We sell 200 V class servo drives and still buy in the motors that go with them. I want our own 750 W synchronous servo motor with an 80 mm flange, for machine builders who index belts, screws and turntables. Plan on 50,000 a year. We have our own press, moulding and winding lines and will pay for tooling, but the motor may cost no more than 65 euros to build. The main build should stack up from one end, because that's how our line works.

It has to give 2.39 N m at 3,000 rpm and 7.17 N m peak from our 220 V drive, which supplies 4.5 A continuously and 13.5 A for 3 s. Keep torque ripple under 5% and rotor inertia under 1.5e-4 kg m2. The shaft takes 390 N across its tip and 150 N along it, either way, for 10,000 hours at rated speed. The motor sits on a 250 x 250 x 6 mm aluminium plate in 40 C air with no fan, and gets splashed, so IP65. We need absolute position, 17 bits a turn, with turns counted while the machine is off. The drive has 5 V, a 3.6 V battery and an RS-485 port for that.

It must drop into existing machines: 80 mm square flange, 70 h7 pilot 3 mm high, four M6 screws on a 90 mm circle driven from the motor side, 19 h6 shaft 40 mm long with a 6 mm key and an M5 thread in its end. Motors stand in rows at 90 mm pitch, so leads can leave on one side only, within 65 mm of the shaft's axis. Behind the mounting face there's 140 mm, cable glands included. Keep it under 3 kg. We already buy the leads: power is 5.2 mm thick with four 0.75 mm2 cores, encoder is 6.4 mm with seven connections. Leads get torn, so a fitter must be able to swap one without opening the motor. It mustn't go on the wrong way round, and earth must connect first.

## Design

**1. What the torque and shaft loads ask**

2.39 N m at 314 rad/s is 751 W, so the motor drives the shaft directly. The peak is three times the rated torque, for seconds only. It sizes the magnets and iron, while the rated point sizes the cooling.

The 390 N acts at the shaft's tip, 52.5 mm ahead of the front bearing's middle. With 75 mm between bearings, the front one carries 390 x 127.5 / 75 = 663 N and the rear one 273 N.

**2. A rotor between the inertia limit and the length limit**

Torque goes with diameter squared times length, and inertia with diameter to the fourth times length.

- A 50 mm rotor for the same torque comes to about 1.75e-4 kg m2 with its balance rings. That is over the limit.
- A 35 mm rotor needs some 21 mm more stack and takes the motor past 140 mm.
- I choose 42.7 mm over the magnets and a 44.1 mm stack. The magnet zone, taken as solid steel, has pi/32 x 7,600 x 0.044 x 0.0427^4 = 1.1e-4 kg m2.

In the 44 mm stator bore, the peak asks a shear of 7.17 / (2 pi x 0.022^2 x 0.0441) = 53 kPa, and the rated point 18 kPa.

Twelve slots and ten poles cog every 6 degrees. The rotor therefore has two equal 22 mm cores set 3 degrees apart, so that their main cogging cancels. Each carries ten N48SH magnets, bonded between low ribs and held by a 0.15 mm glass wrap. The running gap is 0.5 mm.

**3. A stator wound from outside**

In a one-piece stator a winding needle works through the slot from the bore. A lane three wires wide, 2.5 x 10 mm, would cost over a quarter of a 90 mm2 slot. Here the teeth form a star, joined at the bore by thin bridges and open outward. Each tooth is wound from outside, and a yoke ring is then shrunk over the tips. Two coil sides of 45 turns of 0.75 mm wire put 40 mm2 of copper in each slot, a fill of 44%.

The flux turns at 250 Hz, so the sheet is 0.35 mm electrical steel M270-35A, 126 of each shape. One die cuts star and yoke from the same strip, which saves steel and a second tool.

The back-EMF is estimated at 37 V per 1,000 rpm. That is 111 V at rated speed, about half of what the drive has.

**4. A straight tube between two castings**

A die-cast pot would need about 1 degree of draft. Over 72 mm that is 1.3 mm a side to turn away, in a wall only 3 mm thick at its middle. An extruded 6063-T6 tube has no draft, and its corner recesses run straight through. They clear an M6 cap screw's 10 mm head by about 0.3 mm at the closest. Flange and rear shield are A380 die-castings with turned spigots. Four M4 x 90 screws pull all three together from the rear.

The yoke is 74.1 mm in a 74 K6 bore. Aluminium outgrows steel by 11e-6 x 74 x 110 = 0.09 mm from 20 to 130 C, so a nominal fit keeps 0.01 mm of grip there. The yoke's tolerance isn't set yet, and must keep some with the bore at its largest. A dowel clocks the stator.

**5. Fixed behind, floating in front**

The front bearing is a 6204, the rear one a 6202. The rear one is held both ways, by a lip and a screwed retainer outside and by a shoulder and a circlip inside, so the encoder's gap stays steady as the shaft warms. The front one slides in its seat under a wave spring, compressed 1.1 mm at 100 N/mm for 110 N. An O-ring in the seat keeps its outer ring from creeping.

An inward push adds to the preload, so the rear bearing sees 260 N along the shaft. Its equivalent load is 0.56 x 273 + 1.6 x 260 = 569 N. With a rating of about 7.65 kN that gives 2.4e9 turns, or 13,500 h. The front bearing, rated about 12.7 kN, lasts 39,000 h. Bending in the C45 shaft is 390 x 52.5 / 785 = 26 MPa at the front bearing. Even tripled by a relief's notch, that is 78 MPa, against a fatigue limit of about 250.

**6. Absolute position with no angle to set**

A bought encoder with its own bearings would add a coupling, length and price. Instead, a glass disc on an aluminium hub is drawn on to a 1:10 taper at the shaft's tail. A reflective sensor on our own board reads it across 1.6 mm. A moulded carrier sits on a turned register and places the board by two pegs.

The disc may lie at any angle to the magnets. The final test measures that angle and writes it into the board's memory, which takes a setting station off the line and serves the cost aim. A small ring magnet and two sensors count turns from the battery; the sensors aren't in the model yet.

**7. Leads that unplug on one side**

Leads fixed in the housing would be simpler, but a torn one would mean opening the motor. Each lead ends in an elbow plug held by four M2 screws in brass bushes. Its nose enters a chamfered well, where a rib stops a reversed plug before it touches a pin.

The power pins are 1.5 mm thick with at least 3.1 mm of air between them. The earth pin is 0.7 mm longer than the others. Each power sleeve floats 0.1 mm to each side, because pins and sleeves sit in separate mouldings whose hole patterns never quite agree.

**8. Heat out, water out**

Heat-conducting epoxy fills the slots and buries the winding and its connection board. It carries heat to the housing, and the flange passes it to the plate. A lip seal on the shaft, O-rings on both spigots, flat gaskets and rubber grommets keep water out.

**Making**

- Die-cast and turned: flange, shield.
- Extruded, bored and milled: housing.
- Stamped: laminations, bearing retainer.
- Pressed and sintered: rotor cores, whose ribs run in the pressing direction.
- Turned: shaft (then ground), brass balance rings, encoder hub.
- Moulded: PPS-GF40 insulators; PBT-GF30 carrier, cover, socket, elbows, inserts and gland nuts; PA6 cable clamps.
- Die-cut: nitrile gaskets, label.
- Etched in FR4: connection board, encoder board.
- Bought: bearings, seals, magnets, spring, disc, chips, contacts, screws and leads.

**Assembly and service**

1. Wind the star, shrink on the yoke, solder the connection board, and shrink the housing over it. Fit the power socket, solder its wires, and pot the whole.
2. Press cores and rings on the shaft, bond and wrap the magnets, balance, and press on the front bearing.
3. Lay the flange face down. Put in the seal, spring, O-rings and rotor. Hold the shaft at both ends, so that the magnets can't pull it aside, and lower the stator.
4. Press on the shield by its bearing's inner ring. Fit the circlip, tie screws and earth lug.
5. Fit disc, carrier, board and cover.
6. Screw on the plugs from the side, fit key and label, and test.

To change a lead, take out four screws and fit a new lead complete with its plug. Unplugging the encoder lead also cuts off the battery, so the axis must then be homed again. The encoder is reached by removing the cover.

**Check**

Four changes asked for below are still missing from the model that follows: the encoder elbow's direction, the shaft seal's rubber, the hot-surface sign and most of the encoder board's parts. All four hold up its release.

- 2.39 N m and 7.17 N m: to be tested. I estimate 4.1 A at rated torque and 7.3 N m at 13.5 A, so the peak has almost no reserve. If it falls short, the stack must grow.
- Ripple under 5%: to be tested; estimated 3%.
- Inertia: met, about 1.25e-4 kg m2 of the 1.5e-4 allowed.
- Shaft loads for 10,000 h: met for bearing fatigue, 13,500 h at the rear bearing; the grease's life at about 100 C is to be tested. A pull above 110 N, such as the 150 N asked for, overcomes the preload and takes up that bearing's axial play; whether the encoder's sensor bears that shift must be worked out.
- Flange, pilot, screws and shaft: met in nominal size, with an 80 mm square, a 70 x 3 mm pilot, four 6.5 mm holes on 90 mm, a 6 mm key and M5. The h7 and h6 limits must still go on the drawings. The shaft reaches 40 mm from the mounting face, but its 19 mm diameter ends at a shoulder 36.5 mm from the tip; the buyer must say whether any hub goes further.
- Length: met, 126 of 140 mm to the end of the encoder's gland nut; the cover ends at 115.
- Lead side: missed by the encoder lead. Only 14 mm is left behind its gland, and the free bend in which it is drawn swings out to about 70 mm; the power plug reaches 57.2 mm from the axis. The encoder elbow must point toward the flange, with its insert turned to match. The lead's outside then passes the power plug 42.2 + 7.4 + 3.2 = 52.8 mm from the axis, and its turn beyond has to be tried, as has its jacket's life so close to a frame at about 100 C. Row pitch: met, 80.1 mm wide over the label, of 90.
- Mass: met, about 2.4 kg estimated, of 3.
- Cooling on the plate: to be tested. At an estimated 90 W of loss the frame reaches about 100 C and the winding about 120 C. The winding's class F insulation allows 155 C, but the nitrile seals are at their limit, and the shaft seal's lip, which rubs at 3.1 m/s, runs hotter still. That seal must be of fluorocarbon rubber, which costs more. The encoder board's JST GH plug is rated to 85 C, and must give way to a hotter type unless the cover's inside proves cooler. A frame at 100 C burns at a touch: the machine builder must be told to guard it, and a hot-surface sign must go on the lead side for the fitter who changes a lead, as the label is hidden when motors stand in a row.
- IP65: to be tested.
- 17 bits and turn counting: to be tested, once the board has its turn sensors, controller, memory, regulators and RS-485 driver.
- Lead change, keying and earth first: met. The encoder plug's seven sleeves don't float, so its mating must be tried on the first mouldings.
- Build from one end: met for the main stack; socket, harness, plugs, key and label come from the side.
- 50,000 a year: not shown; winding and potting times must be worked out.
- 65 euros: not costed; a priced parts list is needed before release. The shared lamination die, the extruded housing, our own encoder and the written-in disc angle serve it.
- There is no temperature sensor in the winding. Overload protection rests on the drive, and the buyer has yet to confirm that its trip can be set for this winding.

design.py (build123d, millimetres) builds the pieces and their assembly, and ends with product, the parts list, where each made piece names the folder of its shop programs. Its other words: bodies: what moves as one, the first standing still; joins: how the copies of a body hold; joints: a tree, each at 0 in the pose drawn; flexible: thin and springy; cables: drawn only; order: each copy with the way it comes from, and how far; show: about six seconds of the product at work; stands: false if it is held, hung or bolted down; mounted: what a wall, door or bench holds; part_of: the larger machine; in_place: wound, tied or threaded where it sits; carries: the load of its use; yearly: how many are made in a year; spec: the ratings, loads, sizes and flows of such a product; drives: what moves each axis; tools: tool points with their payload. Part 1 of 2:

FILE: design.py
"""AC servo motor, 80 mm frame, 750 W, 12 slots and 10 poles, with an absolute encoder.

Places along the axis (names that end in _Z) are measured from the mounting face, positive toward the shaft's tip.
"""
from math import atan2, copysign, cos, degrees, hypot, radians, sin, tan

from build123d import *


# Frame
FACE_HEIGHT = 136.6
FRAME, CORNER_R = 80, 7
HALF = FRAME / 2
PILOT_D, PILOT_H = 70, 3
RECESS_D, RECESS_DEPTH, THROAT_D = 26, 1, 21
MOUNT_CIRCLE, MOUNT_D = 90, 6.5  # PCD 90, for M6 screws
EAR_Z, HOUSING_Z, SHIELD_Z, COVER_Z, END_Z = -8, -12, -84, -92, -115
NOTCH_WALL, NOTCH_ROOT, NOTCH_LIP, NOTCH_R = 26, 27.2, 25.5, 4.5  # clears an M6 cap screw's head
TIE_R, TIE_ANGLE = 42, 31
TIE_HOLE, TIE_CHANNEL, TIE_L, TIE_WASHER_T = 4.5, 4.8, 90, 1.2
BORE_D, LAND_D, LAND_Z = 74, 73.2, -17  # stator seat K6, and the land that the stack stops on
SPIGOT_D, SPIGOT_L, SPIGOT_BORE = 73.96, 3.5, 70
ORING_CORD, GROOVE_D, GROOVE_W, GROOVE_BACK = 1, 72.4, 1.4, 1.5
POCKET_Z, FRONT_HUB_D, FRONT_HUB_Z, WEB_Z, REAR_HUB_D = -2, 53, -18.5, -89, 41
RIB_T, FRONT_RIBS, REAR_RIBS, REAR_RIB_Z = 2.2, 8, 6, -86.8
DRAFT, CORE_DRAFT, SEAT_DRAFT, STOCK, LEAD_IN = 1, 3, 0.5, 0.5, 0.4
LABEL, LABEL_T, LABEL_Z = (24, 28, 0.8), 0.1, -28.5

# Bearings and seal: bore, outside, width
FRONT_BEARING, FRONT_BEARING_Z = (20, 47, 14), -19.5  # 6204
CREEP_GROOVE_D, CREEP_Z = 48.6, -12  # an O-ring keeps the floating outer ring from creeping when its seat is hot
REGISTER_D, REGISTER_Z = 51.8, -92.8  # centres the encoder
REAR_BEARING, REAR_BEARING_Z = (15, 35, 11), REGISTER_Z - 0.2  # 6202, proud by more than its width's tolerance, so that the retainer grips
REAR_SEAT_Z = REAR_BEARING_Z + REAR_BEARING[2]
LIP_D, LIP_T = 30, 2
SEAL, SEAL_Z = (20, 30, 5), -4  # DIN 3760, its lip toward the outside
SPRING, SPRING_WAVES = (38.6, 46.2, 0.45), 4  # 100 N/mm, 110 N as fitted
RETAINER_T, RETAINER_R, RETAINER_ANGLE, RETAINER_BOSS_Z, RETAINER_THREAD_L = 2, 21, 30, -85, 5.3
CLIP_D, CLIP_T = 14.3, 1  # DIN 471

# Shaft and rotor
SHAFT_D, SHAFT_L = 19, 40
SHOULDER_Z = PILOT_H + 0.5  # a hub that is pushed home stops here, clear of the pilot
TIP_THREAD_L = 10  # M5
KEY_W, KEYWAY_W, KEY_L, KEY_DEPTH, KEY_Z, KEY_ANGLE = 6, 5.98, 25, 3.5, 22.5, 120
COLLAR_D, CORE_BORE, NECK_D, PRESS = 26, 22, 19.5, 0.05
RELIEF_W, RELIEF_DEPTH, BEARING_FIT = 1.1, 0.2, 0.01  # seats k5
STUB_D, STUB_TAPER, STUB_Z, TAIL_Z, TAIL_THREAD_L = 9.25, 1 / 10, -95.5, -102, 7.5  # encoder taper 9.25, 1:10
CORE_D, CORE_RIB_W, CORE_RIB_H, POLES, SKEW = 36, 1.5, 0.7, 10, 3
CORE_L, CORE_Z = 22, -26  # two cores, end to end
CORE_END_Z = CORE_Z - 2 * CORE_L
MAGNET_T, MAGNET_EDGE, MAGNET_ARC, GLUE_LINE, WRAP_T = 3.3, 2.2, 30.8, 0.05, 0.15  # 0.5 of running gap is left round the wrap
RING_D, RING_T, RING_EDGE = 41, 3, 0.3

# Stator
SLOTS, SHEETS, SHEET_T, STACK_Z = 12, 126, 0.35, -25.9
STACK_L, PITCH = SHEETS * SHEET_T, 360 / SLOTS
STACK_MID_Z, STACK_END_Z = STACK_Z - STACK_L / 2, STACK_Z - STACK_L
STATOR_ANGLE = -6  # brings a slot behind the power socket
YOKE_D = BORE_D + 0.1  # the housing keeps its grip up to 130 C
YOKE_FLAT, STATOR_BORE, SHOE_FLAT, SHOE_W, BRIDGE = 33, 44, 23, 9.2, 0.55
TOOTH_W, TOOTH_TIP, TOOTH_KEY, TOOTH_PRESS = 6, 4.8, 1, 0.02  # each tooth wedges into a notch of the yoke
DOWEL_D, DOWEL_L, DOWEL_Z, DOWEL_GROOVE = 3, 4, -35, (3.05, 1.3)  # clocks the stator
LINER_T, LINER_PLAY, LINER_OVERHANG = 0.2, 0.08, 1.2
LINER_FLAPS = [(25.2, 0.36), (23.5, 0.12)]  # where each flap ends, and its gap to the slot's middle: they overlap
INSULATOR_BORE, CROWN_H, CROWN_R, CHEEK_H, TONGUE_H = 44.2, 2.2, 1, 4.8, 6.4
PEG_R, PEG_D, PEG_L = 23.25, 1.1, 1.5
POST, POST_H, STAND_OFF_W, STAND_OFF_H = (2.2, 6.6), 5.2, 1.2, 1.4
PIN_X, PIN_Y, PIN_D, PIN_L, PIN_GRIP = 34, 2.2, 0.8, 6, 2.4
WIRE_D, WRAP_D, COIL_BUILD = 0.83, 2.3, [(23.38, 2.28), (28.4, 3.72), (32.62, 3.72)]  # the coil's depth along the tooth
POTTING_Z, POTTING_END_Z, POTTING_RECESS = -18.9, -80.2, (48, 1)
LINK_BOARD_D, LINK_BOARD_BORE, LINK_BOARD_Z, BOARD_T = 71, 45, STACK_END_Z - POST_H - STAND_OFF_H, 1.6
PIN_HOLE, WIRE_HOLE = 1.2, 1.3
PAD_R, PAD_ANGLES, WIRE_NOTCH_ANGLE, WIRE_NOTCH_D = 27.2, {"U": 263, "V": 251, "W": 239}, 255, 11
EARTH_WAY, W_BEND, WIRE_ARCH = [(-11.7, -31.6, -79), (-9, -31.6, -86)], (-17, -33.4, -79.4), 1.3
EARTH_HOLE, EARTH_HOLE_D, EARTH_STUD = (-6.2, -30.6), 6, (7, -31.2)
LUG_T, LUG_L, LUG_AXIS, SERRATED_T, WASHER_T = 0.6, 7.5, 1.4, 0.4, 0.5

# Encoder
HUB_Z, HUB_D, HUB_L, HUB_FLANGE_D, HUB_FLOOR, HUB_PRESS = -96, 12, 8, 22, 1.5, 0.01
DISC_D, DISC_T, DISC_Z, TRACK_R = 36, 1, -98, 14.5
DISC_PLAY = 0.2  # room to centre the disc's track on the hub's taper, within 0.003, before it is bonded
COUNTER_D, COUNTER_T, COUNTER_R = 16, 1.5, 9.8  # the turn counter's magnet, and the place of its two sensors
CARRIER_D, CARRIER_BORE, CARRIER_EAR_R, CARRIER_EAR_T = 55, REGISTER_D + 0.1, 31.5, 2.5
ENCODER_BOARD_D, ENCODER_BOARD_BORE, ENCODER_BOARD_Z = 55, 13, -101.5
BOARD_PEG_R, BOARD_PEG_ANGLE, BOARD_PEG_HOLE, BOARD_PEG_PLAY = 24.5, 8, 2, 0.05  # they set the sensor over the track
BOARD_SCREW_R, BOARD_SCREW_ANGLE, BOARD_HOLE, HEADER_AT = 24, 30, 2.4, (9, -16)
HEADER, PLUG = (12, 4.1, 4.3), (10, 5.7, 2.7)  # JST GH, 7 ways

# Cover
COVER_EAR_T, COVER_FLAT, COVER_BAY, COVER_BAY_SIDE = 3.2, 16, 31.4, 17.5
COVER_WALL = 2
COVER_SCREW_R, COVER_SCREW_ANGLE = 41.6, -31
COVER_GASKET_T, COVER_GAP, COVER_GASKET_W = 1.5, 1.15, 3.1
COVER_RIM_Z = COVER_Z - COVER_GAP
PAD_Y, PAD_X = -42.2, (-1, 25)
BUSH_L, BUSH_HOLE, HEAD_POCKET_DEPTH = 3, 3.5, 4.7
HEAD_POCKET = [(17.6, -40, 1), (27, -40, 0), (27, -31.5, 0), (17.6, -31.5, 3)]
PAD_POCKET = [(18.2, -37.8, 1), (23, -37.8, 1), (23, -32, 1), (18.2, -32, 1.8)]

# Outlets: x, y and z of an outlet run across the side, toward the flange, and out of the side
POWER_X, POWER_Z, SOCKET_SIZE, SOCKET_T = -12.5, -74.5, (26, 18), 3
SIGNAL_X, SIGNAL_Z = 11, -106
GASKET_T, GASKET_GAP, GASKET_ROOM, SOCKET_GASKET_W = 1, 0.8, 0.4, 1.5
WINDOW, WINDOW_DEPTH, ROW_Y, OUTLET_THREAD_L = (12, 11, 2.7), 9, -0.8, 4.5
SOCKET_SCREWS, CUP_FLOOR, SILO_D = [(9.7, 0), (-9.7, 0)], 1.3, 3.6
POWER = dict(base=(24, 16), base_t=2.6, screws=(20, 12), dome=(15, 12.6), height=14.2, axis=7.4, barrel=0, lead=5.2,
             row=ROW_Y, insert=(10.6, 8.7), nose=(9.5, 8.5), well=5.5, gasket_w=1.6, bore=6, core=1.4, gather=0.3,
             pin=1.5, reach=3.8, shank=1.8, tail=(1.2, 1.7), sleeve=(2.3, 8), crimp=(1.9, 3.5), recess=1,
             contacts=[(x, ROW_Y + y) for x, y in ((2.8, 2.3), (2.3, -2.3), (-2.3, -2.3), (-2.8, 2.3))])  # earth, U, V, W: 3.1 of air and 2.8 of creepage apart
SIGNAL = dict(base=(20, 16), base_t=5, screws=(16, 10), dome=(11.6, 13.4), height=13.4, axis=7.4, barrel=1.5, lead=6.4,
              row=0, insert=(8, 9), nose=(7.4, 6.8), well=4.6, gasket_w=2, bore=6.8, core=0.8, gather=0.45,
              pin=0.6, reach=3.4, shank=1, tail=(1, 3), sleeve=(1.2, 7), crimp=(1, 3), recess=0.8,
              contacts=[(-2.2, -1.9), (-2.2, 1.9), (-1.1, 0), (0, -1.9), (1.1, 0), (2.2, 1.9), (2.2, -1.9)])
EARTH_REACH = 4.5  # the earth makes first and breaks last; every pin ends 1 or more inside its well
BOND_LINE, NOSE_R, NOSE_PLAY, NOSE_GAP, KEY_RIB, SLEEVE_SUNK = 0.1, 1.5, 0.15, 0.2, (1.1, 1.3), 0.6
CONTACT_GRIP, CONTACT_FIT, CONTACT_COLLAR, CONTACT_COLLAR_L = 2, 0.01, 0.2, 0.4
BARB_H, BARB_L, BARB_W = 0.12, 0.5, 0.25
SLEEVE_FLOAT, SLEEVE_END_PLAY = 0.1, 0.2  # each power sleeve floats in its cavity, and centres itself on its own pin
LANCE_L, LANCE_W, LANCE_T, LANCE_RISE, LANCE_WINDOW = 4, 0.6, 0.2, 0.45, 1
BARREL_D, NUT_D, NUT_L, NUT_TAIL_D = 10.6, 12.4, 9, 9.8
GLAND_D, GLAND_PITCH, GLAND_L, GLAND_THREAD_L, NUT_THREAD_L = 10, 0.75, 5, 3.9, 4.8
GROMMET_T, GROMMET_GAP, NUT_CONE_D, NUT_CONE_L = 2.4, 2, 7.7, 2.6
CLAMP_BASE, CLAMP_FINGERS, CLAMP_SLIT, CLAMP_BITE = 0.8, 4, 1, 0.25
BAND_D, BAND_L = 10, 6


# ---------------------------------------------------------------- outlines

def polar(r, angle):
    return r * cos(radians(angle)), r * sin(radians(angle))


def around(corners, count):
    """Corners (x, y, radius) repeated evenly round the axis."""
    return [corner for k in range(count) for corner in turned(corners, k * 360 / count)]


def mirrored(corners):
    """A quarter's corners, mirrored about both axes."""
    half = corners + [(-x, y, r) for x, y, r in corners[::-1]]
    return half + [(-x, -y, r) for x, y, r in half]


def inset(corners, by):
    """The corners of an anticlockwise outline, moved inward."""
    moved = []
    for before, (x, y, r), after in zip(corners[-1:] + corners[:-1], corners, corners[1:] + corners[:1]):
        come, go = Vector(x - before[0], y - before[1]).normalized(), Vector(after[0] - x, after[1] - y).normalized()
        step = Vector(-come.Y - go.Y, come.X + go.X) * (by / (1 + come.dot(go)))
        moved.append((x + step.X, y + step.Y, max(r - by, 1) if come.cross(go).Z > 0 else r + by))
    return moved


def oblong(w, l, r, y=0):
    """The corners of a rounded rectangle."""
    return [(x, y + v, r) for x, v, _ in mirrored([(w / 2, l / 2, r)])]


def turned(corners, angle):
    """Corners, turned about the axis."""
    return [(*polar(hypot(x, y), degrees(atan2(y, x)) + angle), r) for x, y, r in corners]


def outline(corners, z=0):
    """A level polygon through corners (x, y, radius)."""
    with BuildSketch(Plane.XY.offset(z)) as sketch:
        Polygon(*[corner[:2] for corner in corners], align=None)
        for radius in sorted({r for _, _, r in corners if r}):
            fillet([v for v in sketch.vertices() if any(r == radius and hypot(v.X - x, v.Y - y) < 1e-4 for x, y, r in corners)], radius)
    return sketch.sketch


def rounded(w, l, r, y=0, z=0):
    """A level rounded rectangle."""
    with BuildSketch(Plane.XY.offset(z)) as sketch:
        with Locations((0, y)):
            RectangleRounded(w, l, r)
    return sketch.sketch


def half_section(*points):
    """Half the section of a round piece, through points (diameter, z)."""
    with BuildSketch(Plane.XZ) as sketch:
        Polygon(*[(d / 2, z) for d, z in points], align=None)
    return sketch.sketch


def barbs(d, z, way):
    """Two opposite teeth that bite into plastic, on a pin that is pushed in that way along z."""
    tip, root = d / 2 + BARB_H, d / 2 - 0.05
    with BuildSketch(Plane.XZ) as sketch:
        Polygon((-tip, z), (tip, z), (root, z + way * BARB_L), (-root, z + way * BARB_L), align=None)
    return sketch.sketch


def rim(part, d, z):
    """The round edges of that diameter, at that height, about the axis."""
    return [e for e in part.edges().filter_by(GeomType.CIRCLE) if abs(e.radius - d / 2) < 1e-3 and (e.arc_center - Vector(0, 0, z)).length < 1e-3]


def lean(depth, angle=CORE_DRAFT):
    """What draft adds to a diameter over that depth."""
    return 2 * depth * tan(radians(angle))


BODY = around([(NOTCH_WALL, -HALF, 1.5), (NOTCH_WALL, -NOTCH_ROOT, NOTCH_R), (HALF, -NOTCH_LIP, 0.8)], 4)
COVER = around([(COVER_FLAT, -HALF, 1.5), (COVER_BAY_SIDE, -COVER_BAY, 3), (NOTCH_WALL, -COVER_BAY, 1), (NOTCH_WALL, -NOTCH_ROOT, 3),
                (COVER_BAY, -26.5, 1), (COVER_BAY, -COVER_BAY_SIDE, 3), (HALF, -COVER_FLAT, 1.5)], 4)
COVER_RIM = around([(COVER_FLAT, -HALF, 1.5), (COVER_BAY_SIDE, -COVER_BAY, 3), (23.5, -COVER_BAY, 1),
                    (COVER_BAY, -23.5, 1), (COVER_BAY, -COVER_BAY_SIDE, 3), (HALF, -COVER_FLAT, 1.5)], 4)
TOOTH_FLANK = [(YOKE_FLAT, TOOTH_W / 2, 0.3), (SHOE_FLAT, TOOTH_W / 2, 0.1), (SHOE_FLAT, SHOE_W / 2, 0.3)]
OTHER_FLANK = [(x, -y, r) for x, y, r in TOOTH_FLANK[::-1]]
TIP = [(YOKE_FLAT + TOOTH_KEY, side * TOOTH_TIP / 2, 0.3) for side in (-1, 1)]
SLOT_MOUTH, SLOT_FLOOR = (*polar(STATOR_BORE / 2 + BRIDGE - 0.05, PITCH / 2), 0.3), (YOKE_FLAT, YOKE_FLAT * tan(radians(PITCH / 2)), 0.3)
SLOT = [SLOT_FLOOR, *turned(OTHER_FLANK[::-1], PITCH), SLOT_MOUTH, *TOOTH_FLANK[::-1]]
STAR = around([*OTHER_FLANK, *TIP, *TOOTH_FLANK, SLOT_MOUTH], SLOTS)
KEY_SEAT = [(x - TOOTH_PRESS * (x > YOKE_FLAT), y - copysign(TOOTH_PRESS, y), r) for x, y, r in (OTHER_FLANK[-1], *TIP, TOOTH_FLANK[0])]
YOKE = around([*KEY_SEAT, SLOT_FLOOR], SLOTS)
YOKE_GROOVE = turned([(BORE_D / 2 + x, y, r) for x, y, r in oblong(2 * DOWEL_GROOVE[1], DOWEL_GROOVE[0], 0.3)], -STATOR_ANGLE)
RETAINER = around([(*polar(r, RETAINER_ANGLE + angle), radius) for r, angle, radius in ((26, -13, 4), (26, 13, 4), (21, 38, 12), (21, 82, 12))], 3)

MOUNT_HOLES = [polar(MOUNT_CIRCLE / 2, 45 + 90 * k) for k in range(4)]
TIE_SCREWS = [polar(TIE_R, TIE_ANGLE + 90 * k) for k in range(4)]
COVER_SCREWS = [polar(COVER_SCREW_R, COVER_SCREW_ANGLE + 90 * k) for k in range(4)]
RETAINER_SCREWS = [polar(RETAINER_R, RETAINER_ANGLE + 120 * k) for k in range(3)]
CARRIER_SCREWS = [(CARRIER_EAR_R, 0), (-CARRIER_EAR_R, 0)]
BOARD_SCREWS = [polar(BOARD_SCREW_R, BOARD_SCREW_ANGLE + 120 * k) for k in range(3)]
BOARD_PEGS = [polar(BOARD_PEG_R, angle) for angle in (BOARD_PEG_ANGLE, 180 - BOARD_PEG_ANGLE)]
PHASE_PADS = {phase: polar(PAD_R, angle) for phase, angle in PAD_ANGLES.items()}
WIRE_NOTCH = polar(LINK_BOARD_D / 2, WIRE_NOTCH_ANGLE)
TOOTH_PINS = [(PIN_X, -PIN_Y), (PIN_X, PIN_Y)]
UP = (Align.CENTER, Align.CENTER, Align.MIN)
DOWN = (Align.CENTER, Align.CENTER, Align.MAX)


def at_height(spots, z):
    return [(x, y, z) for x, y in spots]


def outlet_screws(outlet):
    w, h = outlet["screws"]
    return [(w / 2, h / 2), (-w / 2, h / 2), (-w / 2, -h / 2), (w / 2, -h / 2)]


def oring_groove(floor, mouth, z):
    return half_section((floor, z - GROOVE_W / 2), (mouth, z - GROOVE_W / 2), (mouth, z + GROOVE_W / 2), (floor, z + GROOVE_W / 2))


# ---------------------------------------------------------------- frame

def flange_casting():
    hub_end, spigot_end, shoulder = FRONT_HUB_Z - STOCK, HOUSING_Z - SPIGOT_L - STOCK, SEAL_Z - STOCK
    seat, seal, throat = FRONT_BEARING[1] - 0.6, SEAL[1] - 0.8, THROAT_D - 0.8
    with BuildPart() as casting:
        with BuildSketch(Plane.XY.offset(EAR_Z)):
            RectangleRounded(FRAME, FRAME, CORNER_R)
        extrude(amount=STOCK - EAR_Z, taper=DRAFT)
        extrude(outline(BODY, EAR_Z), amount=HOUSING_Z - STOCK - EAR_Z, taper=DRAFT)
        revolve(half_section((0, 0), (PILOT_D + 1.4, 0), (PILOT_D + 1, PILOT_H + STOCK), (0, PILOT_H + STOCK)))
        revolve(half_section((0, HOUSING_Z), (BORE_D + 1.4, HOUSING_Z), (BORE_D + 1, spigot_end), (SPIGOT_BORE - 2, spigot_end), (SPIGOT_BORE - 2, hub_end), (0, hub_end)))
        # Ribbed pocket between hub and spigot
        hub_root, wall_root = FRONT_HUB_D + lean(POCKET_Z - hub_end, 2), SPIGOT_BORE - lean(POCKET_Z - spigot_end)
        revolve(half_section((FRONT_HUB_D, hub_end), (SPIGOT_BORE + lean(spigot_end - hub_end), hub_end), (wall_root, POCKET_Z), (hub_root, POCKET_Z)), mode=Mode.SUBTRACT)
        fillet(rim(casting, hub_root, POCKET_Z) + rim(casting, wall_root, POCKET_Z), 1.5)
        with BuildSketch(Plane.XY.offset(POCKET_Z + 0.5)):
            with PolarLocations((FRONT_HUB_D + SPIGOT_BORE) / 4, FRONT_RIBS, 8):
                Rectangle(10, RIB_T + 1)
        extrude(amount=HOUSING_Z - POCKET_Z, taper=CORE_DRAFT)
        # Cored bores
        revolve(half_section((0, hub_end), (seat, hub_end), (seat - lean(shoulder - hub_end, 2), shoulder), (seal, shoulder), (seal - lean(SEAL[2]), shoulder + SEAL[2]),
                             (throat, shoulder + SEAL[2]), (throat - lean(PILOT_H), PILOT_H + STOCK), (0, PILOT_H + STOCK)), mode=Mode.SUBTRACT)
        fillet(rim(casting, seat - lean(shoulder - hub_end, 2), shoulder) + rim(casting, seal - lean(SEAL[2]), shoulder + SEAL[2]), 0.8)
        with Locations(*at_height(TIE_SCREWS, HOUSING_Z - STOCK)):
            Cone(1.6, 1.25, 9.5, align=UP, mode=Mode.SUBTRACT)
        with Locations(*[(x, -y, HOUSING_Z - STOCK) for x, y in TIE_SCREWS]):
            Cone(2.4, 1.9, 9.5, align=UP, mode=Mode.SUBTRACT)  # lightens each corner's other shoulder
        with Locations(*at_height(MOUNT_HOLES, EAR_Z)):
            Cone(MOUNT_D / 2 - 0.8, MOUNT_D / 2 - 0.3, STOCK - EAR_Z, align=UP, mode=Mode.SUBTRACT)
    return casting.part


def make_front_flange():
    seat, seal, seal_floor, spigot_end, c = FRONT_BEARING[1] + BEARING_FIT, SEAL[1], SEAL_Z + SEAL[2], HOUSING_Z - SPIGOT_L, LEAD_IN
    with BuildPart() as flange:
        add(flange_casting())
        # Turned faces: mounting face, pilot, seal seat, bearing seat H6 and spigot
        revolve(half_section((2 * FRAME, 0), (PILOT_D, 0), (PILOT_D, PILOT_H - c), (PILOT_D - 2 * c, PILOT_H), (RECESS_D, PILOT_H),
                             (RECESS_D, PILOT_H - RECESS_DEPTH), (THROAT_D, PILOT_H - RECESS_DEPTH), (THROAT_D, seal_floor), (seal, seal_floor),
                             (seal, SEAL_Z + c), (seal + 2 * c, SEAL_Z), (seat, SEAL_Z), (seat, FRONT_HUB_Z + c), (seat + 2 * c, FRONT_HUB_Z),
                             (FRONT_HUB_D + 6, FRONT_HUB_Z), (FRONT_HUB_D + 6, spigot_end), (SPIGOT_D - 2 * c, spigot_end), (SPIGOT_D, spigot_end + c),
                             (SPIGOT_D, HOUSING_Z), (2 * FRAME, HOUSING_Z)), mode=Mode.INTERSECT)
        revolve(oring_groove(GROOVE_D, BORE_D + 1, HOUSING_Z - GROOVE_BACK), mode=Mode.SUBTRACT)
        revolve(oring_groove(CREEP_GROOVE_D, seat - 1, CREEP_Z), mode=Mode.SUBTRACT)
        with Locations(*MOUNT_HOLES):
            Hole(MOUNT_D / 2)
        with Locations(*TIE_SCREWS):
            Hole(2)  # M4
    return flange.part


def make_housing():
    with BuildPart() as housing:
        extrude(outline(BODY, HOUSING_Z), amount=SHIELD_Z - HOUSING_Z)
        revolve(half_section((0, HOUSING_Z), (BORE_D + 0.8, HOUSING_Z), (BORE_D, HOUSING_Z - 0.7), (BORE_D, LAND_Z), (LAND_D, LAND_Z - 1.5), (LAND_D, STACK_Z),
                             (BORE_D, STACK_Z), (BORE_D, SHIELD_Z + 0.7), (BORE_D + 0.8, SHIELD_Z), (0, SHIELD_Z)), mode=Mode.SUBTRACT)
        with Locations(*at_height(TIE_SCREWS, HOUSING_Z)):
            Hole(TIE_CHANNEL / 2)
        with Locations(Plane(origin=(HALF, 0, DOWEL_Z), z_dir=(1, 0, 0))):
            Hole(DOWEL_D / 2, DOWEL_L)
        side = Plane(origin=(POWER_X, -HALF, POWER_Z), x_dir=(1, 0, 0), z_dir=(0, -1, 0))
        with BuildSketch(side):
            with Locations((0, ROW_Y)):
                RectangleRounded(*WINDOW)
        extrude(amount=-WINDOW_DEPTH, mode=Mode.SUBTRACT)
        with Locations(side):
            with Locations(*SOCKET_SCREWS):
                Hole(1, OUTLET_THREAD_L)  # M2
                Hole(0.8, OUTLET_THREAD_L + 1.5)
    return housing.part


def shield_casting():
    hub_end, spigot_end, back = REAR_SEAT_Z + LIP_T + STOCK, SHIELD_Z + SPIGOT_L + STOCK, REGISTER_Z - STOCK
    seat, lip = REAR_BEARING[1] - 0.6, LIP_D - 0.8
    with BuildPart() as casting:
        extrude(outline(BODY, COVER_Z - STOCK), amount=SHIELD_Z - COVER_Z + 2 * STOCK, taper=DRAFT)
        revolve(half_section((0, back), (REGISTER_D + 1, back), (REGISTER_D + 1.2, COVER_Z), (0, COVER_Z)))
        revolve(half_section((0, SHIELD_Z), (BORE_D + 1.4, SHIELD_Z), (BORE_D + 1, spigot_end), (SPIGOT_BORE - 2, spigot_end), (SPIGOT_BORE - 2, hub_end), (0, hub_end)))
        # Pocket, with ribs and screw bosses on its floor
        hub_root, wall_root = REAR_HUB_D + lean(hub_end - WEB_Z), SPIGOT_BORE - lean(spigot_end - WEB_Z)
        revolve(half_section((REAR_HUB_D, hub_end), (SPIGOT_BORE + lean(hub_end - spigot_end), hub_end), (wall_root, WEB_Z), (hub_root, WEB_Z)), mode=Mode.SUBTRACT)
        fillet(rim(casting, hub_root, WEB_Z) + rim(casting, wall_root, WEB_Z), 1.2)
        with BuildSketch(Plane.XY.offset(WEB_Z - 0.5)):
            with PolarLocations((REAR_HUB_D + SPIGOT_BORE) / 4, REAR_RIBS, RETAINER_ANGLE):
                Rectangle(17, RIB_T)
            for x, y in (*CARRIER_SCREWS, EARTH_STUD):
                with PolarLocations(hypot(x, y) + 1, 1, degrees(atan2(y, x))):
                    RectangleRounded(8.5, 6.5, 2)
        extrude(amount=REAR_RIB_Z - WEB_Z + 0.5, taper=CORE_DRAFT)
        with Locations(*at_height(RETAINER_SCREWS, WEB_Z - 0.5)):
            Cone(3.5, 3.2, RETAINER_BOSS_Z - WEB_Z + 0.5, align=UP)
        # Cored bore
        revolve(half_section((0, back), (seat, back), (seat - lean(REAR_BEARING[2], 2.5), REAR_SEAT_Z - STOCK), (lip, REAR_SEAT_Z - STOCK),
                             (lip - lean(LIP_T + 1), hub_end), (0, hub_end)), mode=Mode.SUBTRACT)
        fillet(rim(casting, seat - lean(REAR_BEARING[2], 2.5), REAR_SEAT_Z - STOCK), 0.8)
    return casting.part


def make_rear_shield():
    seat, hub_end, spigot_end, c = REAR_BEARING[1], REAR_SEAT_Z + LIP_T, SHIELD_Z + SPIGOT_L, LEAD_IN
    with BuildPart() as shield:
        add(shield_casting())
        # Turned faces: back, register, bearing seat K6 and spigot
        revolve(half_section((2 * FRAME, COVER_Z), (REGISTER_D, COVER_Z), (REGISTER_D, REGISTER_Z + 0.3), (REGISTER_D - 0.6, REGISTER_Z), (seat + 2 * c, REGISTER_Z),
                             (seat, REGISTER_Z + c), (seat, REAR_SEAT_Z), (LIP_D, REAR_SEAT_Z), (LIP_D, hub_end), (REAR_HUB_D + 6, hub_end), (REAR_HUB_D + 6, spigot_end),
                             (SPIGOT_D - 2 * c, spigot_end), (SPIGOT_D, spigot_end - c), (SPIGOT_D, SHIELD_Z), (2 * FRAME, SHIELD_Z)), mode=Mode.INTERSECT)
        revolve(oring_groove(GROOVE_D, BORE_D + 1, SHIELD_Z + GROOVE_BACK), mode=Mode.SUBTRACT)
        with Locations(*at_height(TIE_SCREWS, SHIELD_Z)):
            Hole(TIE_HOLE / 2)
        with Locations(*at_height([*COVER_SCREWS, *CARRIER_SCREWS, EARTH_STUD], SHIELD_Z)):
            Hole(1.5)  # M3
        with Locations(*at_height(RETAINER_SCREWS, REGISTER_Z)):
            Cylinder(1.5, RETAINER_THREAD_L, align=UP, mode=Mode.SUBTRACT)  # M3
            Cylinder(1.25, RETAINER_THREAD_L + 1, align=UP, mode=Mode.SUBTRACT)
        with Locations((*EARTH_HOLE, SHIELD_Z)):
            Hole(EARTH_HOLE_D / 2)
    return shield.part


def make_label():
    with BuildPart() as label:
        with BuildSketch():
            RectangleRounded(*LABEL)
        extrude(amount=LABEL_T)
    return label.part


def make_bearing_retainer():
    with BuildPart() as retainer:
        extrude(outline(RETAINER), amount=RETAINER_T)
        Hole(LIP_D / 2)
        with Locations(*RETAINER_SCREWS):
            Hole(1.7)
    return retainer.part


# ---------------------------------------------------------------- stator

def make_star_lamination():
    with BuildPart() as star:
        extrude(outline(STAR), amount=SHEET_T)
        Hole(STATOR_BORE / 2)
    return star.part


def make_yoke_lamination():
    with BuildPart() as yoke:
        Cylinder(YOKE_D / 2, SHEET_T, align=UP)
        extrude(outline(YOKE), amount=SHEET_T, mode=Mode.SUBTRACT)
        extrude(outline(YOKE_GROOVE), amount=SHEET_T, mode=Mode.SUBTRACT)
    return yoke.part


def slot_side(x, gap):
    """How far a tooth's share of the stator reaches sideways at x, less a gap to the slot's middle."""
    return x * tan(radians(PITCH / 2)) - gap / cos(radians(PITCH / 2))


LINER_X, LINER_Y = (SHOE_FLAT + LINER_PLAY, YOKE_FLAT - LINER_PLAY), TOOTH_W / 2 + LINER_PLAY
SPOOL = (2 * (LINER_Y + LINER_T), STACK_L + 2 * CROWN_H, CROWN_R)


def liner_side(depth):
    """The corners of a liner's section at that depth under its outer face: short flap, shoe, flank, yoke, long flap."""
    shoe, yoke, r = LINER_X[0] + depth, LINER_X[1] - depth, 2 * LINER_T - depth
    short, long = ([(x, slot_side(x, gap + depth), radius) for x, radius in ((end, 0), (root, r))] for root, (end, gap) in zip((shoe, yoke), LINER_FLAPS))
    return [*short, (shoe, LINER_Y + depth, r), (yoke, LINER_Y + depth, r), *long[::-1]]


def make_slot_liner():
    """Its flaps stand open while the coil is wound, and are then folded over each other."""
    with BuildPart() as liner:
        extrude(outline(liner_side(0) + liner_side(LINER_T)[::-1]), amount=STACK_L / 2 + LINER_OVERHANG, both=True)
    return liner.part


def insulator(arm_end):
    """It lies on one end of the star: a cheek round the bore, and a crown on each tooth. Three pegs enter the slots' mouths."""
    with BuildPart() as arm:
        with BuildSketch(Plane.YZ.offset(LINER_X[0] - 0.3)) as crown:
            Rectangle(2 * LINER_Y, CROWN_H, align=(Align.CENTER, Align.MIN))
            fillet(crown.vertices().group_by(Axis.Y)[-1], CROWN_R)
        extrude(amount=LINER_X[1] - LINER_X[0] + 0.35)
        add(arm_end)
    with BuildPart() as body:
        with BuildSketch():
            RegularPolygon(LINER_X[0], SLOTS, major_radius=False, rotation=PITCH / 2)
        extrude(amount=CHEEK_H, taper=SEAT_DRAFT)
        Cone(INSULATOR_BORE / 2, (INSULATOR_BORE + lean(CHEEK_H, SEAT_DRAFT)) / 2, CHEEK_H, align=UP, mode=Mode.SUBTRACT)
        with PolarLocations(0, SLOTS):
            add(arm.part)
        with PolarLocations(PEG_R, 3, PITCH / 2):
            Cone(PEG_D / 2 - 0.1, PEG_D / 2, PEG_L, align=DOWN)
    return body.part


def make_front_insulator():
    """Its tongues keep the coils on the teeth, and lead the yoke's notches on to the teeth's tips."""
    with BuildPart() as tongue:
        sections = []
        for z, lead_in in ((0, 0), (TONGUE_H - 4 * LEAD_IN, 0), (TONGUE_H, 0.25)):
            draft = lean(z, 0.6) / 2
            back, tip = (COIL_BUILD[-1][0] + draft, TOOTH_W / 2 - 2 * (draft + lead_in)), (TIP[0][0] - LINER_PLAY - draft - lead_in, TOOTH_TIP / 2 - 2 * (draft + lead_in))
            sections.append(outline([(x, side * y, 0.4) for (x, y), side in ((back, -1), (tip, -1), (tip, 1), (back, 1))], z))
        loft(sections, ruled=True)
    return insulator(tongue.part)


def make_rear_insulator():
    """Its posts stop the yoke, hold the terminal pins and carry the connection board."""
    with BuildPart() as post:
        with BuildSketch():
            with Locations((LINER_X[1] + POST[0] / 2, 0)):
                RectangleRounded(*POST, 0.3)
        extrude(amount=POST_H, taper=SEAT_DRAFT)
        with Locations((PIN_X, 0, POST_H)):
            Box(POST[0] - 0.4, STAND_OFF_W, STAND_OFF_H, align=UP)
        with Locations(*at_height(TOOTH_PINS, POST_H)):
            Hole(0.99 * PIN_D / 2, PIN_GRIP)
    return insulator(post.part)


def coil_body():
    post_end = -STACK_L / 2 - POST_H
    with BuildPart() as body:
        for x, build in COIL_BUILD:
            with BuildSketch(Plane.YZ.offset(x)):
                RectangleRounded(SPOOL[0] + 2 * build, SPOOL[1] + 2 * build, SPOOL[2] + build)
        loft(ruled=True)
        # Start and finish of the wire, each wrapped round its pin
        with Locations(*at_height(TOOTH_PINS, post_end)):
            Cylinder(WRAP_D / 2, STAND_OFF_H, align=DOWN)
            with Locations((0, 0, -0.1 - WIRE_D / 2)):
                Cylinder(WIRE_D / 2, WRAP_D, rotation=(0, -90, 0), align=UP)
    return body.part


def make_coil():
    with BuildPart() as coil:
        add(coil_body())  # 45 turns in layers of 11, 10, 11, 8 and 5, as one solid
        with BuildSketch(Plane.YZ):
            RectangleRounded(*SPOOL)
        extrude(amount=YOKE_FLAT, mode=Mode.SUBTRACT)
        with Locations(*TOOTH_PINS):
            Hole(PIN_D / 2)
    return coil.part


def make_terminal_pin():
    with BuildPart() as pin:
        Cylinder(PIN_D / 2, PIN_L, align=DOWN)
        chamfer(pin.edges().filter_by(GeomType.CIRCLE), 0.15)
        for z in (-1, -1.8):
            extrude(barbs(PIN_D, z, 1), amount=BARB_W / 2, both=True)
    return pin.part


def make_connection_board():
    with BuildPart() as board:
        Cylinder(LINK_BOARD_D / 2, BOARD_T, align=UP)
        Hole(LINK_BOARD_BORE / 2)
        with Locations(WIRE_NOTCH):
            Hole(WIRE_NOTCH_D / 2)
        with PolarLocations(0, SLOTS):
            with Locations(*TOOTH_PINS):
                Hole(PIN_HOLE / 2)
        with Locations(*PHASE_PADS.values()):
            Hole(WIRE_HOLE / 2)
    return board.part


def make_potting():
    """Cast under vacuum round a mandrel, it fills the slots, buries every live part and leads the heat to the housing. Its bore has a lead-in for the rotor."""
    recess, floor, c = POTTING_RECESS[0], POTTING_Z - POTTING_RECESS[1], 2 * LEAD_IN
    bore, board_end, coil, liner = INSULATOR_BORE + 0.2, LINK_BOARD_Z - BOARD_T, coil_body(), make_slot_liner()
    stator, socket = Rot(0, 0, STATOR_ANGLE), MOTOR.inverse() * SOCKET
    with BuildPart() as potting:
        revolve(half_section((bore, STACK_Z), (LAND_D, STACK_Z), (LAND_D, POTTING_Z), (recess, POTTING_Z), (recess, floor), (bore + 2 * c, floor), (bore, floor - c)))
        revolve(half_section((bore, STACK_END_Z), (BORE_D, STACK_END_Z), (BORE_D, POTTING_END_Z), (bore, POTTING_END_Z)))
        for k in range(SLOTS):
            extrude(outline(turned(SLOT, STATOR_ANGLE + k * PITCH), STACK_END_Z), amount=STACK_L)
        with BuildSketch(Plane.XZ.offset(HALF - WINDOW_DEPTH)):
            with Locations((POWER_X, (STACK_END_Z + POTTING_END_Z) / 2)):
                RectangleRounded(WINDOW[0], STACK_END_Z - POTTING_END_Z, WINDOW[2])
        extrude(amount=WINDOW_DEPTH - CUP_DEPTH)
        # What lies in it
        for buried in (coil, liner, liner.rotate(Axis.X, 180)):
            add([MOTOR.inverse() * tooth * buried for tooth in TEETH], mode=Mode.SUBTRACT)
        add([stator * Pos(0, 0, STACK_Z) * make_front_insulator(), stator * Pos(0, 0, STACK_END_Z) * Rot(180, 0, 0) * make_rear_insulator()], mode=Mode.SUBTRACT)
        with BuildSketch(Plane.XY.offset(board_end)):
            Circle(LINK_BOARD_D / 2)
            Circle(LINK_BOARD_BORE / 2, mode=Mode.SUBTRACT)
            with Locations(polar(LINK_BOARD_D / 2, WIRE_NOTCH_ANGLE + STATOR_ANGLE)):
                Circle(WIRE_NOTCH_D / 2, mode=Mode.SUBTRACT)
        extrude(amount=BOARD_T, mode=Mode.SUBTRACT)
        with PolarLocations(0, SLOTS, STATOR_ANGLE):
            with Locations(*at_height(TOOTH_PINS, PINS_Z)):
                Cylinder(PIN_D / 2, PIN_L, align=DOWN, mode=Mode.SUBTRACT)
        pin = make_pin_contact(POWER)
        add([socket * make_power_socket(), *[socket * Pos(x, y, SOCKET_T - POWER["well"]) * pin for x, y in POWER["contacts"]]], mode=Mode.SUBTRACT)
    return potting.part


# ---------------------------------------------------------------- rotor

def stub(z):
    """The encoder taper's diameter."""
    return STUB_D - STUB_TAPER * (STUB_Z - z)


COLLAR_Z, SEAT_END_Z = CORE_Z + RING_T, CORE_END_Z - RING_T - 1.5
FRONT_SEAT_D, CORE_SEAT_D, REAR_SEAT_D = FRONT_BEARING[0] + BEARING_FIT, CORE_BORE + PRESS, REAR_BEARING[0] + BEARING_FIT
SHAFT_FRONT = [(SHAFT_D - 1, SHAFT_L), (SHAFT_D, SHAFT_L - 0.5), (SHAFT_D, SHOULDER_Z), (FRONT_SEAT_D - 0.3, SHOULDER_Z), (FRONT_SEAT_D, SHOULDER_Z - 0.6),
               (FRONT_SEAT_D, FRONT_BEARING_Z), (COLLAR_D, FRONT_BEARING_Z)]
STUB = [(stub(z), z) for z in (TAIL_Z + LEAD_IN, STUB_Z)]
SHAFT_REAR = [(stub(TAIL_Z) - 2 * LEAD_IN, TAIL_Z), *STUB, (REAR_SEAT_D - 0.8, STUB_Z), (REAR_SEAT_D, STUB_Z + 0.4), (REAR_SEAT_D, REAR_SEAT_Z),
              (NECK_D, REAR_SEAT_Z), (NECK_D, SEAT_END_Z), (CORE_SEAT_D - 1, SEAT_END_Z), (CORE_SEAT_D, SEAT_END_Z + 1), (CORE_SEAT_D, COLLAR_Z), (COLLAR_D, COLLAR_Z)]
# Grinding reliefs and the circlip's groove: root diameter, lower edge
SHAFT_GROOVES = [(SHAFT_D - 2 * RELIEF_DEPTH, SHOULDER_Z), (FRONT_BEARING[0] - 2 * RELIEF_DEPTH, FRONT_BEARING_Z), (CORE_BORE - 2 * RELIEF_DEPTH, COLLAR_Z - RELIEF_W),
                 (REAR_BEARING[0] - 2 * RELIEF_DEPTH, REAR_SEAT_Z - RELIEF_W), (CLIP_D, REAR_BEARING_Z - RELIEF_W)]


def make_shaft():
    with BuildPart() as shaft:
        revolve(half_section((0, SHAFT_L), *SHAFT_FRONT, *SHAFT_REAR[::-1], (0, TAIL_Z)))
        for d, z in SHAFT_GROOVES:
            revolve(half_section((d, z), (d + 2, z), (d + 2, z + RELIEF_W), (d, z + RELIEF_W)), mode=Mode.SUBTRACT)
        with BuildSketch(Plane.YZ.offset(SHAFT_D / 2 - KEY_DEPTH)):
            with Locations((0, KEY_Z)):
                SlotOverall(KEY_L, KEYWAY_W, rotation=90)
        extrude(amount=KEY_W, mode=Mode.SUBTRACT)
        with Locations((0, 0, SHAFT_L)):
            Hole(2.5, TIP_THREAD_L)  # M5
            Hole(2.1, TIP_THREAD_L + 2.5)
        with Locations((0, 0, TAIL_Z)):
            Hole(1.5, TAIL_THREAD_L)  # M3
            Hole(1.25, TAIL_THREAD_L + 1.5)
    return shaft.part


def make_key():
    with BuildPart() as key:
        with BuildSketch(Plane.YZ):
            SlotOverall(KEY_L, KEY_W, rotation=90)
        extrude(amount=KEY_W)
        chamfer(key.edges().filter_by(Plane.YZ), 0.3)
    return key.part


def make_rotor_core():
    with BuildPart() as core:
        with BuildSketch():
            Circle(CORE_D / 2)
            with PolarLocations(CORE_D / 2, POLES, 180 / POLES):
                RectangleRounded(2 * CORE_RIB_H, CORE_RIB_W, 0.3)
        extrude(amount=CORE_L)
        Hole(CORE_BORE / 2)
        chamfer(rim(core, CORE_BORE, CORE_L), LEAD_IN)
    return core.part


def make_magnet():
    seat, half = CORE_D / 2 + GLUE_LINE, MAGNET_ARC / 2
    with BuildPart() as magnet:
        with BuildSketch():
            with BuildLine():
                back = ThreePointArc(polar(seat, -half), (seat, 0), polar(seat, half))
                crown = ThreePointArc(polar(seat + MAGNET_EDGE, -half), (seat + MAGNET_T, 0), polar(seat + MAGNET_EDGE, half))
                Line(back @ 0, crown @ 0)
                Line(back @ 1, crown @ 1)
            make_face()
        extrude(amount=CORE_L / 2 - 0.05, both=True)
    return magnet.part


def ring(bore, d, height, edge=0):
    with BuildPart() as plain:
        Cylinder(d / 2, height, align=UP)
        Hole(bore / 2)
        if edge:
            chamfer(plain.edges().filter_by(GeomType.CIRCLE), edge)
    return plain.part


def make_magnet_wrap():
    crowns = CORE_D + 2 * (GLUE_LINE + MAGNET_T)
    return ring(crowns, crowns + 2 * WRAP_T, 2 * CORE_L)


def make_balance_ring():
    return ring(CORE_BORE, RING_D, RING_T, RING_EDGE)


# ---------------------------------------------------------------- bearings and seals

def ball_track(bore, d, width, play=0):
    """The room that a deep-groove bearing's balls run through."""
    with BuildPart() as track:
        with Locations((0, 0, width / 2)):
            Torus((bore + d) / 4, 0.13 * (d - bore) + play)
    return track.part


def make_inner_ring(bore, d, width):
    with BuildPart() as inner:
        add(ring(bore, bore + 0.32 * (d - bore) - 0.04, width, 0.3))
        add(ball_track(bore, d, width, 0.05), mode=Mode.SUBTRACT)
    return inner.part


def make_outer_ring(bore, d, width):
    """With its balls and both seals, which lie just below its faces."""
    inner, race = bore + 0.32 * (d - bore) + 0.1, d - 0.28 * (d - bore)
    with BuildPart() as outer:
        revolve(half_section((inner, 0.3), (race, 0.3), (race, 0), (d, 0), (d, width), (race, width), (race, width - 0.3), (inner, width - 0.3)))
        chamfer(rim(outer, d, 0) + rim(outer, d, width), 0.5)
        add(ball_track(bore, d, width))  # the balls as one ring
    return outer.part


def make_wave_spring():
    strip, fitted = SPRING[2], SEAL_Z - FRONT_BEARING_Z - FRONT_BEARING[2]
    with BuildPart() as spring:
        edges = [Edge.make_spline([Vector(*polar(d / 2, a), (fitted - strip) * sin(radians(SPRING_WAVES * a / 2)) ** 2) for a in range(0, 360, 9)], periodic=True, parameters=list(range(41)))
                 for d in SPRING[:2]]
        add(Solid.extrude(Face.make_surface_from_curves(*edges), (0, 0, strip)))
    return spring.part


def make_shaft_seal():
    bore, d, width = SEAL
    with BuildPart() as seal:
        revolve(half_section((d - 0.7, 0), (d + 0.1, 0.5), (d + 0.1, width - 0.5), (d - 0.9, width), (bore + 1.5, width), (bore + 1.5, 3), (bore - 0.1, 1.6), (bore - 0.1, 1.2),
                             (bore + 1, 0.5), (bore + 3.6, 0.5), (bore + 3.6, width - 1.4), (d - 2.6, width - 1.4), (d - 2.6, 0)))
    return seal.part


def make_oring(bore):
    with BuildPart() as oring:
        Torus((bore + ORING_CORD) / 2, ORING_CORD / 2)
    return oring.part


def make_circlip():
    with BuildPart() as clip:
        with BuildSketch():
            with Locations((-0.4, 0)):
                Circle(CLIP_D / 2 + 1.8)
            with Locations((CLIP_D / 2 + 1.4, 0)):
                RectangleRounded(3.8, 7.6, 1.2)
                Rectangle(6, 1.2, mode=Mode.SUBTRACT)
                with GridLocations(0, 4.4, 1, 2):
                    Circle(0.85, mode=Mode.SUBTRACT)
            Circle(CLIP_D / 2, mode=Mode.SUBTRACT)
        extrude(amount=CLIP_T)
    return clip.part


# ---------------------------------------------------------------- encoder

HUB_TAPER = [(stub(HUB_Z + z) - HUB_PRESS, z) for z in (HUB_FLOOR - HUB_L, -LEAD_IN)]

def make_encoder_hub():
    """Its screw draws it tight on the shaft's taper, which centres and drives it."""
    seat, pilot = DISC_Z - HUB_Z, HUB_D - DISC_PLAY
    with BuildPart() as hub:
        revolve(half_section((HUB_TAPER[1][0] + 2 * LEAD_IN, 0), (HUB_FLANGE_D, 0), (HUB_FLANGE_D, seat), (pilot, seat), (pilot, -HUB_L), (3.4, -HUB_L), (3.4, HUB_FLOOR - HUB_L), *HUB_TAPER))
        chamfer(rim(hub, HUB_FLANGE_D, 0) + rim(hub, pilot, -HUB_L), 0.3)
    return hub.part


def make_counter_magnet():
    return ring(HUB_D, COUNTER_D, COUNTER_T, 0.2)


def make_code_disc():
    return ring(HUB_D, DISC_D, DISC_T, 0.2)


def make_encoder_carrier():
    height = COVER_Z - ENCODER_BOARD_Z
    with BuildPart() as carrier:
        with BuildSketch():
            Circle(CARRIER_D / 2 + 0.2)
        extrude(amount=-height, taper=DRAFT)
        with BuildSketch():
            RectangleRounded(2 * CARRIER_EAR_R + 8, 13, 3)
        extrude(amount=-CARRIER_EAR_T, taper=DRAFT)
        with Locations(*CARRIER_SCREWS):
            Hole(1.7, CARRIER_EAR_T)
        with BuildSketch():
            Circle(CARRIER_BORE / 2)
        extrude(amount=-height, taper=DRAFT, mode=Mode.SUBTRACT)
        with Locations(*at_height(BOARD_SCREWS, -height)):
            Cone(2.8, 2.65, height - 2, align=UP)
            Cylinder(0.9, height - 2, align=UP, mode=Mode.SUBTRACT)
        with Locations(*at_height(BOARD_PEGS, -height)):
            Cone(2.2, 2.1, 2, align=UP)
            Cylinder((BOARD_PEG_HOLE - BOARD_PEG_PLAY) / 2, BOARD_T + LEAD_IN, align=DOWN)
        chamfer(carrier.edges().group_by(Axis.Z)[0], LEAD_IN)
    return carrier.part


def make_encoder_board():
    with BuildPart() as board:
        Cylinder(ENCODER_BOARD_D / 2, BOARD_T, align=UP)
        Hole(ENCODER_BOARD_BORE / 2)
        with Locations(*BOARD_SCREWS):
            Hole(BOARD_HOLE / 2)
        with Locations(*BOARD_PEGS):
            Hole(BOARD_PEG_HOLE / 2)
    return board.part


def make_optical_sensor():
    with BuildPart() as sensor:
        Box(5, 5, 0.9, align=UP)
    return sensor.part


def make_encoder_header():
    with BuildPart() as header:
        Box(*HEADER, align=DOWN)
        with Locations((0, -1, -HEADER[2] / 2)):
            Box(PLUG[0], HEADER[1], PLUG[2], mode=Mode.SUBTRACT)
            with Locations((0, 0, -PLUG[2] / 2)):
                Box(3, HEADER[1], 2, mode=Mode.SUBTRACT)  # keyway for the plug's latch
    return header.part


def make_harness_plug():
    with BuildPart() as plug:
        Box(PLUG[0] + 0.04, PLUG[1], PLUG[2] + 0.04)
        with Locations((0, 0, -PLUG[2] / 2)):
            Box(2.8, PLUG[1], 1.6)
    return plug.part


def cover_rooms():
    """The encoder's room, and the pocket in which the outlet's pad bridges one tie screw's head."""
    with BuildPart() as rooms:
        extrude(outline(inset(COVER_RIM, COVER_WALL), COVER_RIM_Z), amount=END_Z + COVER_WALL - COVER_RIM_Z, taper=DRAFT)
        fillet(rooms.edges().group_by(Axis.Z)[0], 0.5)
        extrude(outline(HEAD_POCKET, COVER_RIM_Z), amount=-HEAD_POCKET_DEPTH, taper=DRAFT)
        extrude(outline(PAD_POCKET, COVER_RIM_Z), amount=END_Z + COVER_WALL - COVER_RIM_Z, taper=DRAFT)
        # Boss behind the socket's well
        (w, h), deep = SIGNAL["nose"], SIGNAL["well"] + CONTACT_GRIP + lean(SIGNAL_Z - END_Z, SEAT_DRAFT) / 2
        with BuildSketch(Plane.XY.offset(END_Z)):
            with Locations((SIGNAL_X + 0.5, PAD_Y + deep / 2)):
                RectangleRounded(w + 4, deep, 1)
        extrude(amount=SIGNAL_Z + h / 2 + 1.5 - END_Z, taper=SEAT_DRAFT, mode=Mode.SUBTRACT)
    return rooms.part


def make_encoder_cover():
    left, right = PAD_X
    pad = Plane(origin=(SIGNAL_X, PAD_Y, SIGNAL_Z), x_dir=(1, 0, 0), z_dir=(0, -1, 0))
    ears = around([(COVER_BAY - 1, -26.55, 0), (HALF - 0.1, -NOTCH_LIP, 0.8), (HALF - 0.1, 2 - COVER_FLAT, 0), (COVER_BAY - 1, 2 - COVER_FLAT, 0)], 4)
    with BuildPart() as cover:
        extrude(outline(COVER, COVER_RIM_Z), amount=END_Z - COVER_RIM_Z, taper=DRAFT)
        fillet(cover.edges().group_by(Axis.Z)[0], 0.5)
        for k in range(4):
            extrude(outline(ears[4 * k:4 * k + 4], COVER_RIM_Z), amount=COVER_GAP - COVER_EAR_T, taper=DRAFT)
        # Pad for the encoder outlet
        slope = lean(COVER_RIM_Z - END_Z, DRAFT) / 2
        with BuildSketch(Plane.XZ.offset(-PAD_Y)):
            Polygon((left, COVER_RIM_Z), (left + slope, END_Z), (right - slope, END_Z), (right, COVER_RIM_Z), align=None)
        extrude(amount=PAD_Y + COVER_BAY - 1.5)
        add(cover_rooms(), mode=Mode.SUBTRACT)
        # Feet under the screws limit the gasket's squeeze
        with Locations(*at_height(COVER_SCREWS, COVER_Z)):
            Cylinder(3.3, COVER_GAP, align=DOWN)
            Hole(1.7, COVER_EAR_T)
        add(pad * well(SIGNAL), mode=Mode.SUBTRACT)
        with Locations(pad):
            with Locations(*SIGNAL["contacts"]):
                Hole(SIGNAL["shank"] / 2, SIGNAL["well"] + CONTACT_GRIP + 1)
            with Locations(*outlet_screws(SIGNAL)):
                Hole(1.5, BUSH_HOLE)
    return cover.part


def make_cover_gasket():
    with BuildPart() as gasket:
        extrude(outline(COVER_RIM), amount=COVER_GASKET_T)
        extrude(outline(inset(COVER_RIM, COVER_GASKET_W)), amount=COVER_GASKET_T, mode=Mode.SUBTRACT)
    return gasket.part


# ---------------------------------------------------------------- outlets

CUP_DEPTH = POWER["well"] + CUP_FLOOR - SOCKET_T
SLEEVE_R, SLEEVE_BODY_L = POWER["sleeve"][0] / 2 - SLEEVE_FLOAT, POWER["sleeve"][1] - POWER["crimp"][1]
CAVITIES = [Pos(x, y) * Rot(0, 0, copysign(90, ROW_Y - y)) for x, y in POWER["contacts"]]  # each lance points inward, so the nose's wall stays closed


def nose(outlet, play=0):
    """The outline of a plug's nose."""
    return inset(oblong(*outlet["nose"], NOSE_R, outlet["row"]), -play)


def flat_gasket(hole, width):
    with BuildPart() as gasket:
        extrude(outline(inset(hole, -width)), amount=GASKET_T)
        extrude(outline(hole), amount=GASKET_T, mode=Mode.SUBTRACT)
    return gasket.part


def gasket_bed(hole, width):
    """The recess in which a gasket is squeezed by a fifth."""
    with BuildPart() as bed:
        extrude(outline(inset(hole, -width - GASKET_ROOM)), amount=GASKET_GAP)
    return bed.part


def key_rib(outlet, play=0):
    """It stands on one wall of the well, and stops a plug that is the wrong way round before it comes to a pin."""
    with BuildPart() as rib:
        with BuildSketch(Plane.XY.offset(-outlet["well"])):
            with Locations((0, outlet["row"] + outlet["nose"][1] / 2 + NOSE_PLAY)):
                RectangleRounded(KEY_RIB[0] + 2 * play, 2 * (KEY_RIB[1] + play), 0.3)
        extrude(amount=outlet["well"], taper=SEAT_DRAFT)
    return rib.part


def well(outlet):
    """It shrouds the pins, and its chamfered mouth leads the plug's nose to them."""
    with BuildPart() as hollow:
        extrude(outline(nose(outlet, NOSE_PLAY)), amount=-outlet["well"], taper=SEAT_DRAFT)
        add(key_rib(outlet), mode=Mode.SUBTRACT)
        extrude(outline(nose(outlet, NOSE_PLAY + LEAD_IN)), amount=-LEAD_IN - 0.05, taper=45)
    return hollow.part


def make_power_socket():
    with BuildPart() as socket:
        with BuildSketch():
            RectangleRounded(*SOCKET_SIZE, 1)
        extrude(amount=SOCKET_T, taper=DRAFT)
        add(gasket_bed(oblong(*WINDOW, ROW_Y), SOCKET_GASKET_W), mode=Mode.SUBTRACT)
        # Cup, which lines the housing's window, with a silo round each pin
        extrude(outline(inset(oblong(*WINDOW, ROW_Y), 0.1), GASKET_GAP), amount=-GASKET_GAP - CUP_DEPTH, taper=DRAFT)
        with Locations(*at_height(POWER["contacts"], -CUP_DEPTH)):
            Cylinder(SILO_D / 2, CONTACT_GRIP - CUP_FLOOR, align=DOWN)
            Hole(POWER["shank"] / 2)
        add(Pos(0, 0, SOCKET_T) * well(POWER), mode=Mode.SUBTRACT)
        # The plug's screws end in bushes; the socket's own two are sealed in the housing for good
        with Locations(*outlet_screws(POWER)):
            Hole(1.5)
        with Locations(*at_height(SOCKET_SCREWS, SOCKET_T)):
            Cone(1, 2.25, 1.25, align=DOWN, mode=Mode.SUBTRACT)
            Hole(1.1)
    return socket.part


def sleeve_span(outlet):
    """Where a plug's contacts begin and end. They lie sunk in the nose, out of a finger's reach."""
    start = NOSE_GAP - outlet["well"] + outlet["recess"]
    return start, start + outlet["sleeve"][1]


def barrel_end(outlet):
    return -outlet["base"][1] / 2 - outlet["barrel"] - GLAND_L


def barrel_plane(outlet):
    return Plane(origin=(0, barrel_end(outlet), outlet["axis"]), x_dir=(0, 0, -1), z_dir=(0, 1, 0))


def elbow_room(outlet):
    """The gasket's bed, the seat for the contact insert, and the room in which the cores turn."""
    (w, l), row, top = outlet["insert"], outlet["row"], sleeve_span(outlet)[1] + SLEEVE_SUNK
    with BuildPart() as room:
        add(gasket_bed(nose(outlet), outlet["gasket_w"]))
        extrude(rounded(w, l, NOSE_R + BOND_LINE, row, GASKET_GAP), amount=top - GASKET_GAP, taper=SEAT_DRAFT)
        extrude(rounded(w - 1, l - lean(top - GASKET_GAP, SEAT_DRAFT), 1.2, row, top), amount=outlet["height"] - top - 2, taper=DRAFT)
        fillet(room.edges().group_by(Axis.Z)[-1], 0.5)
    return room.part


def elbow(outlet):
    along, length = barrel_plane(outlet), -barrel_end(outlet) - 2.6
    with BuildPart() as hood:
        with BuildSketch():
            RectangleRounded(*outlet["dome"], 3)
        extrude(amount=outlet["height"], taper=DRAFT)
        fillet(hood.edges().group_by(Axis.Z)[-1], 2.5)
        with BuildSketch():
            RectangleRounded(*outlet["base"], 2)
        extrude(amount=outlet["base_t"], taper=DRAFT)
        # Barrel; the gland's thread M10 x 0.75 is cut and not moulded
        revolve(along * half_section((0, 0), (GLAND_D - 1, 0), (GLAND_D, 0.5), (GLAND_D, GLAND_L), (BARREL_D, GLAND_L), (BARREL_D + lean(length - GLAND_L, DRAFT), length), (0, length)),
                Axis(along.origin, along.z_dir))
        with Locations(along):
            Cone((outlet["bore"] + lean(length, 0.6)) / 2, outlet["bore"] / 2, length, align=UP, mode=Mode.SUBTRACT)
        add(elbow_room(outlet), mode=Mode.SUBTRACT)
        with Locations(*outlet_screws(outlet)):
            Hole(1.1)
    return hood.part
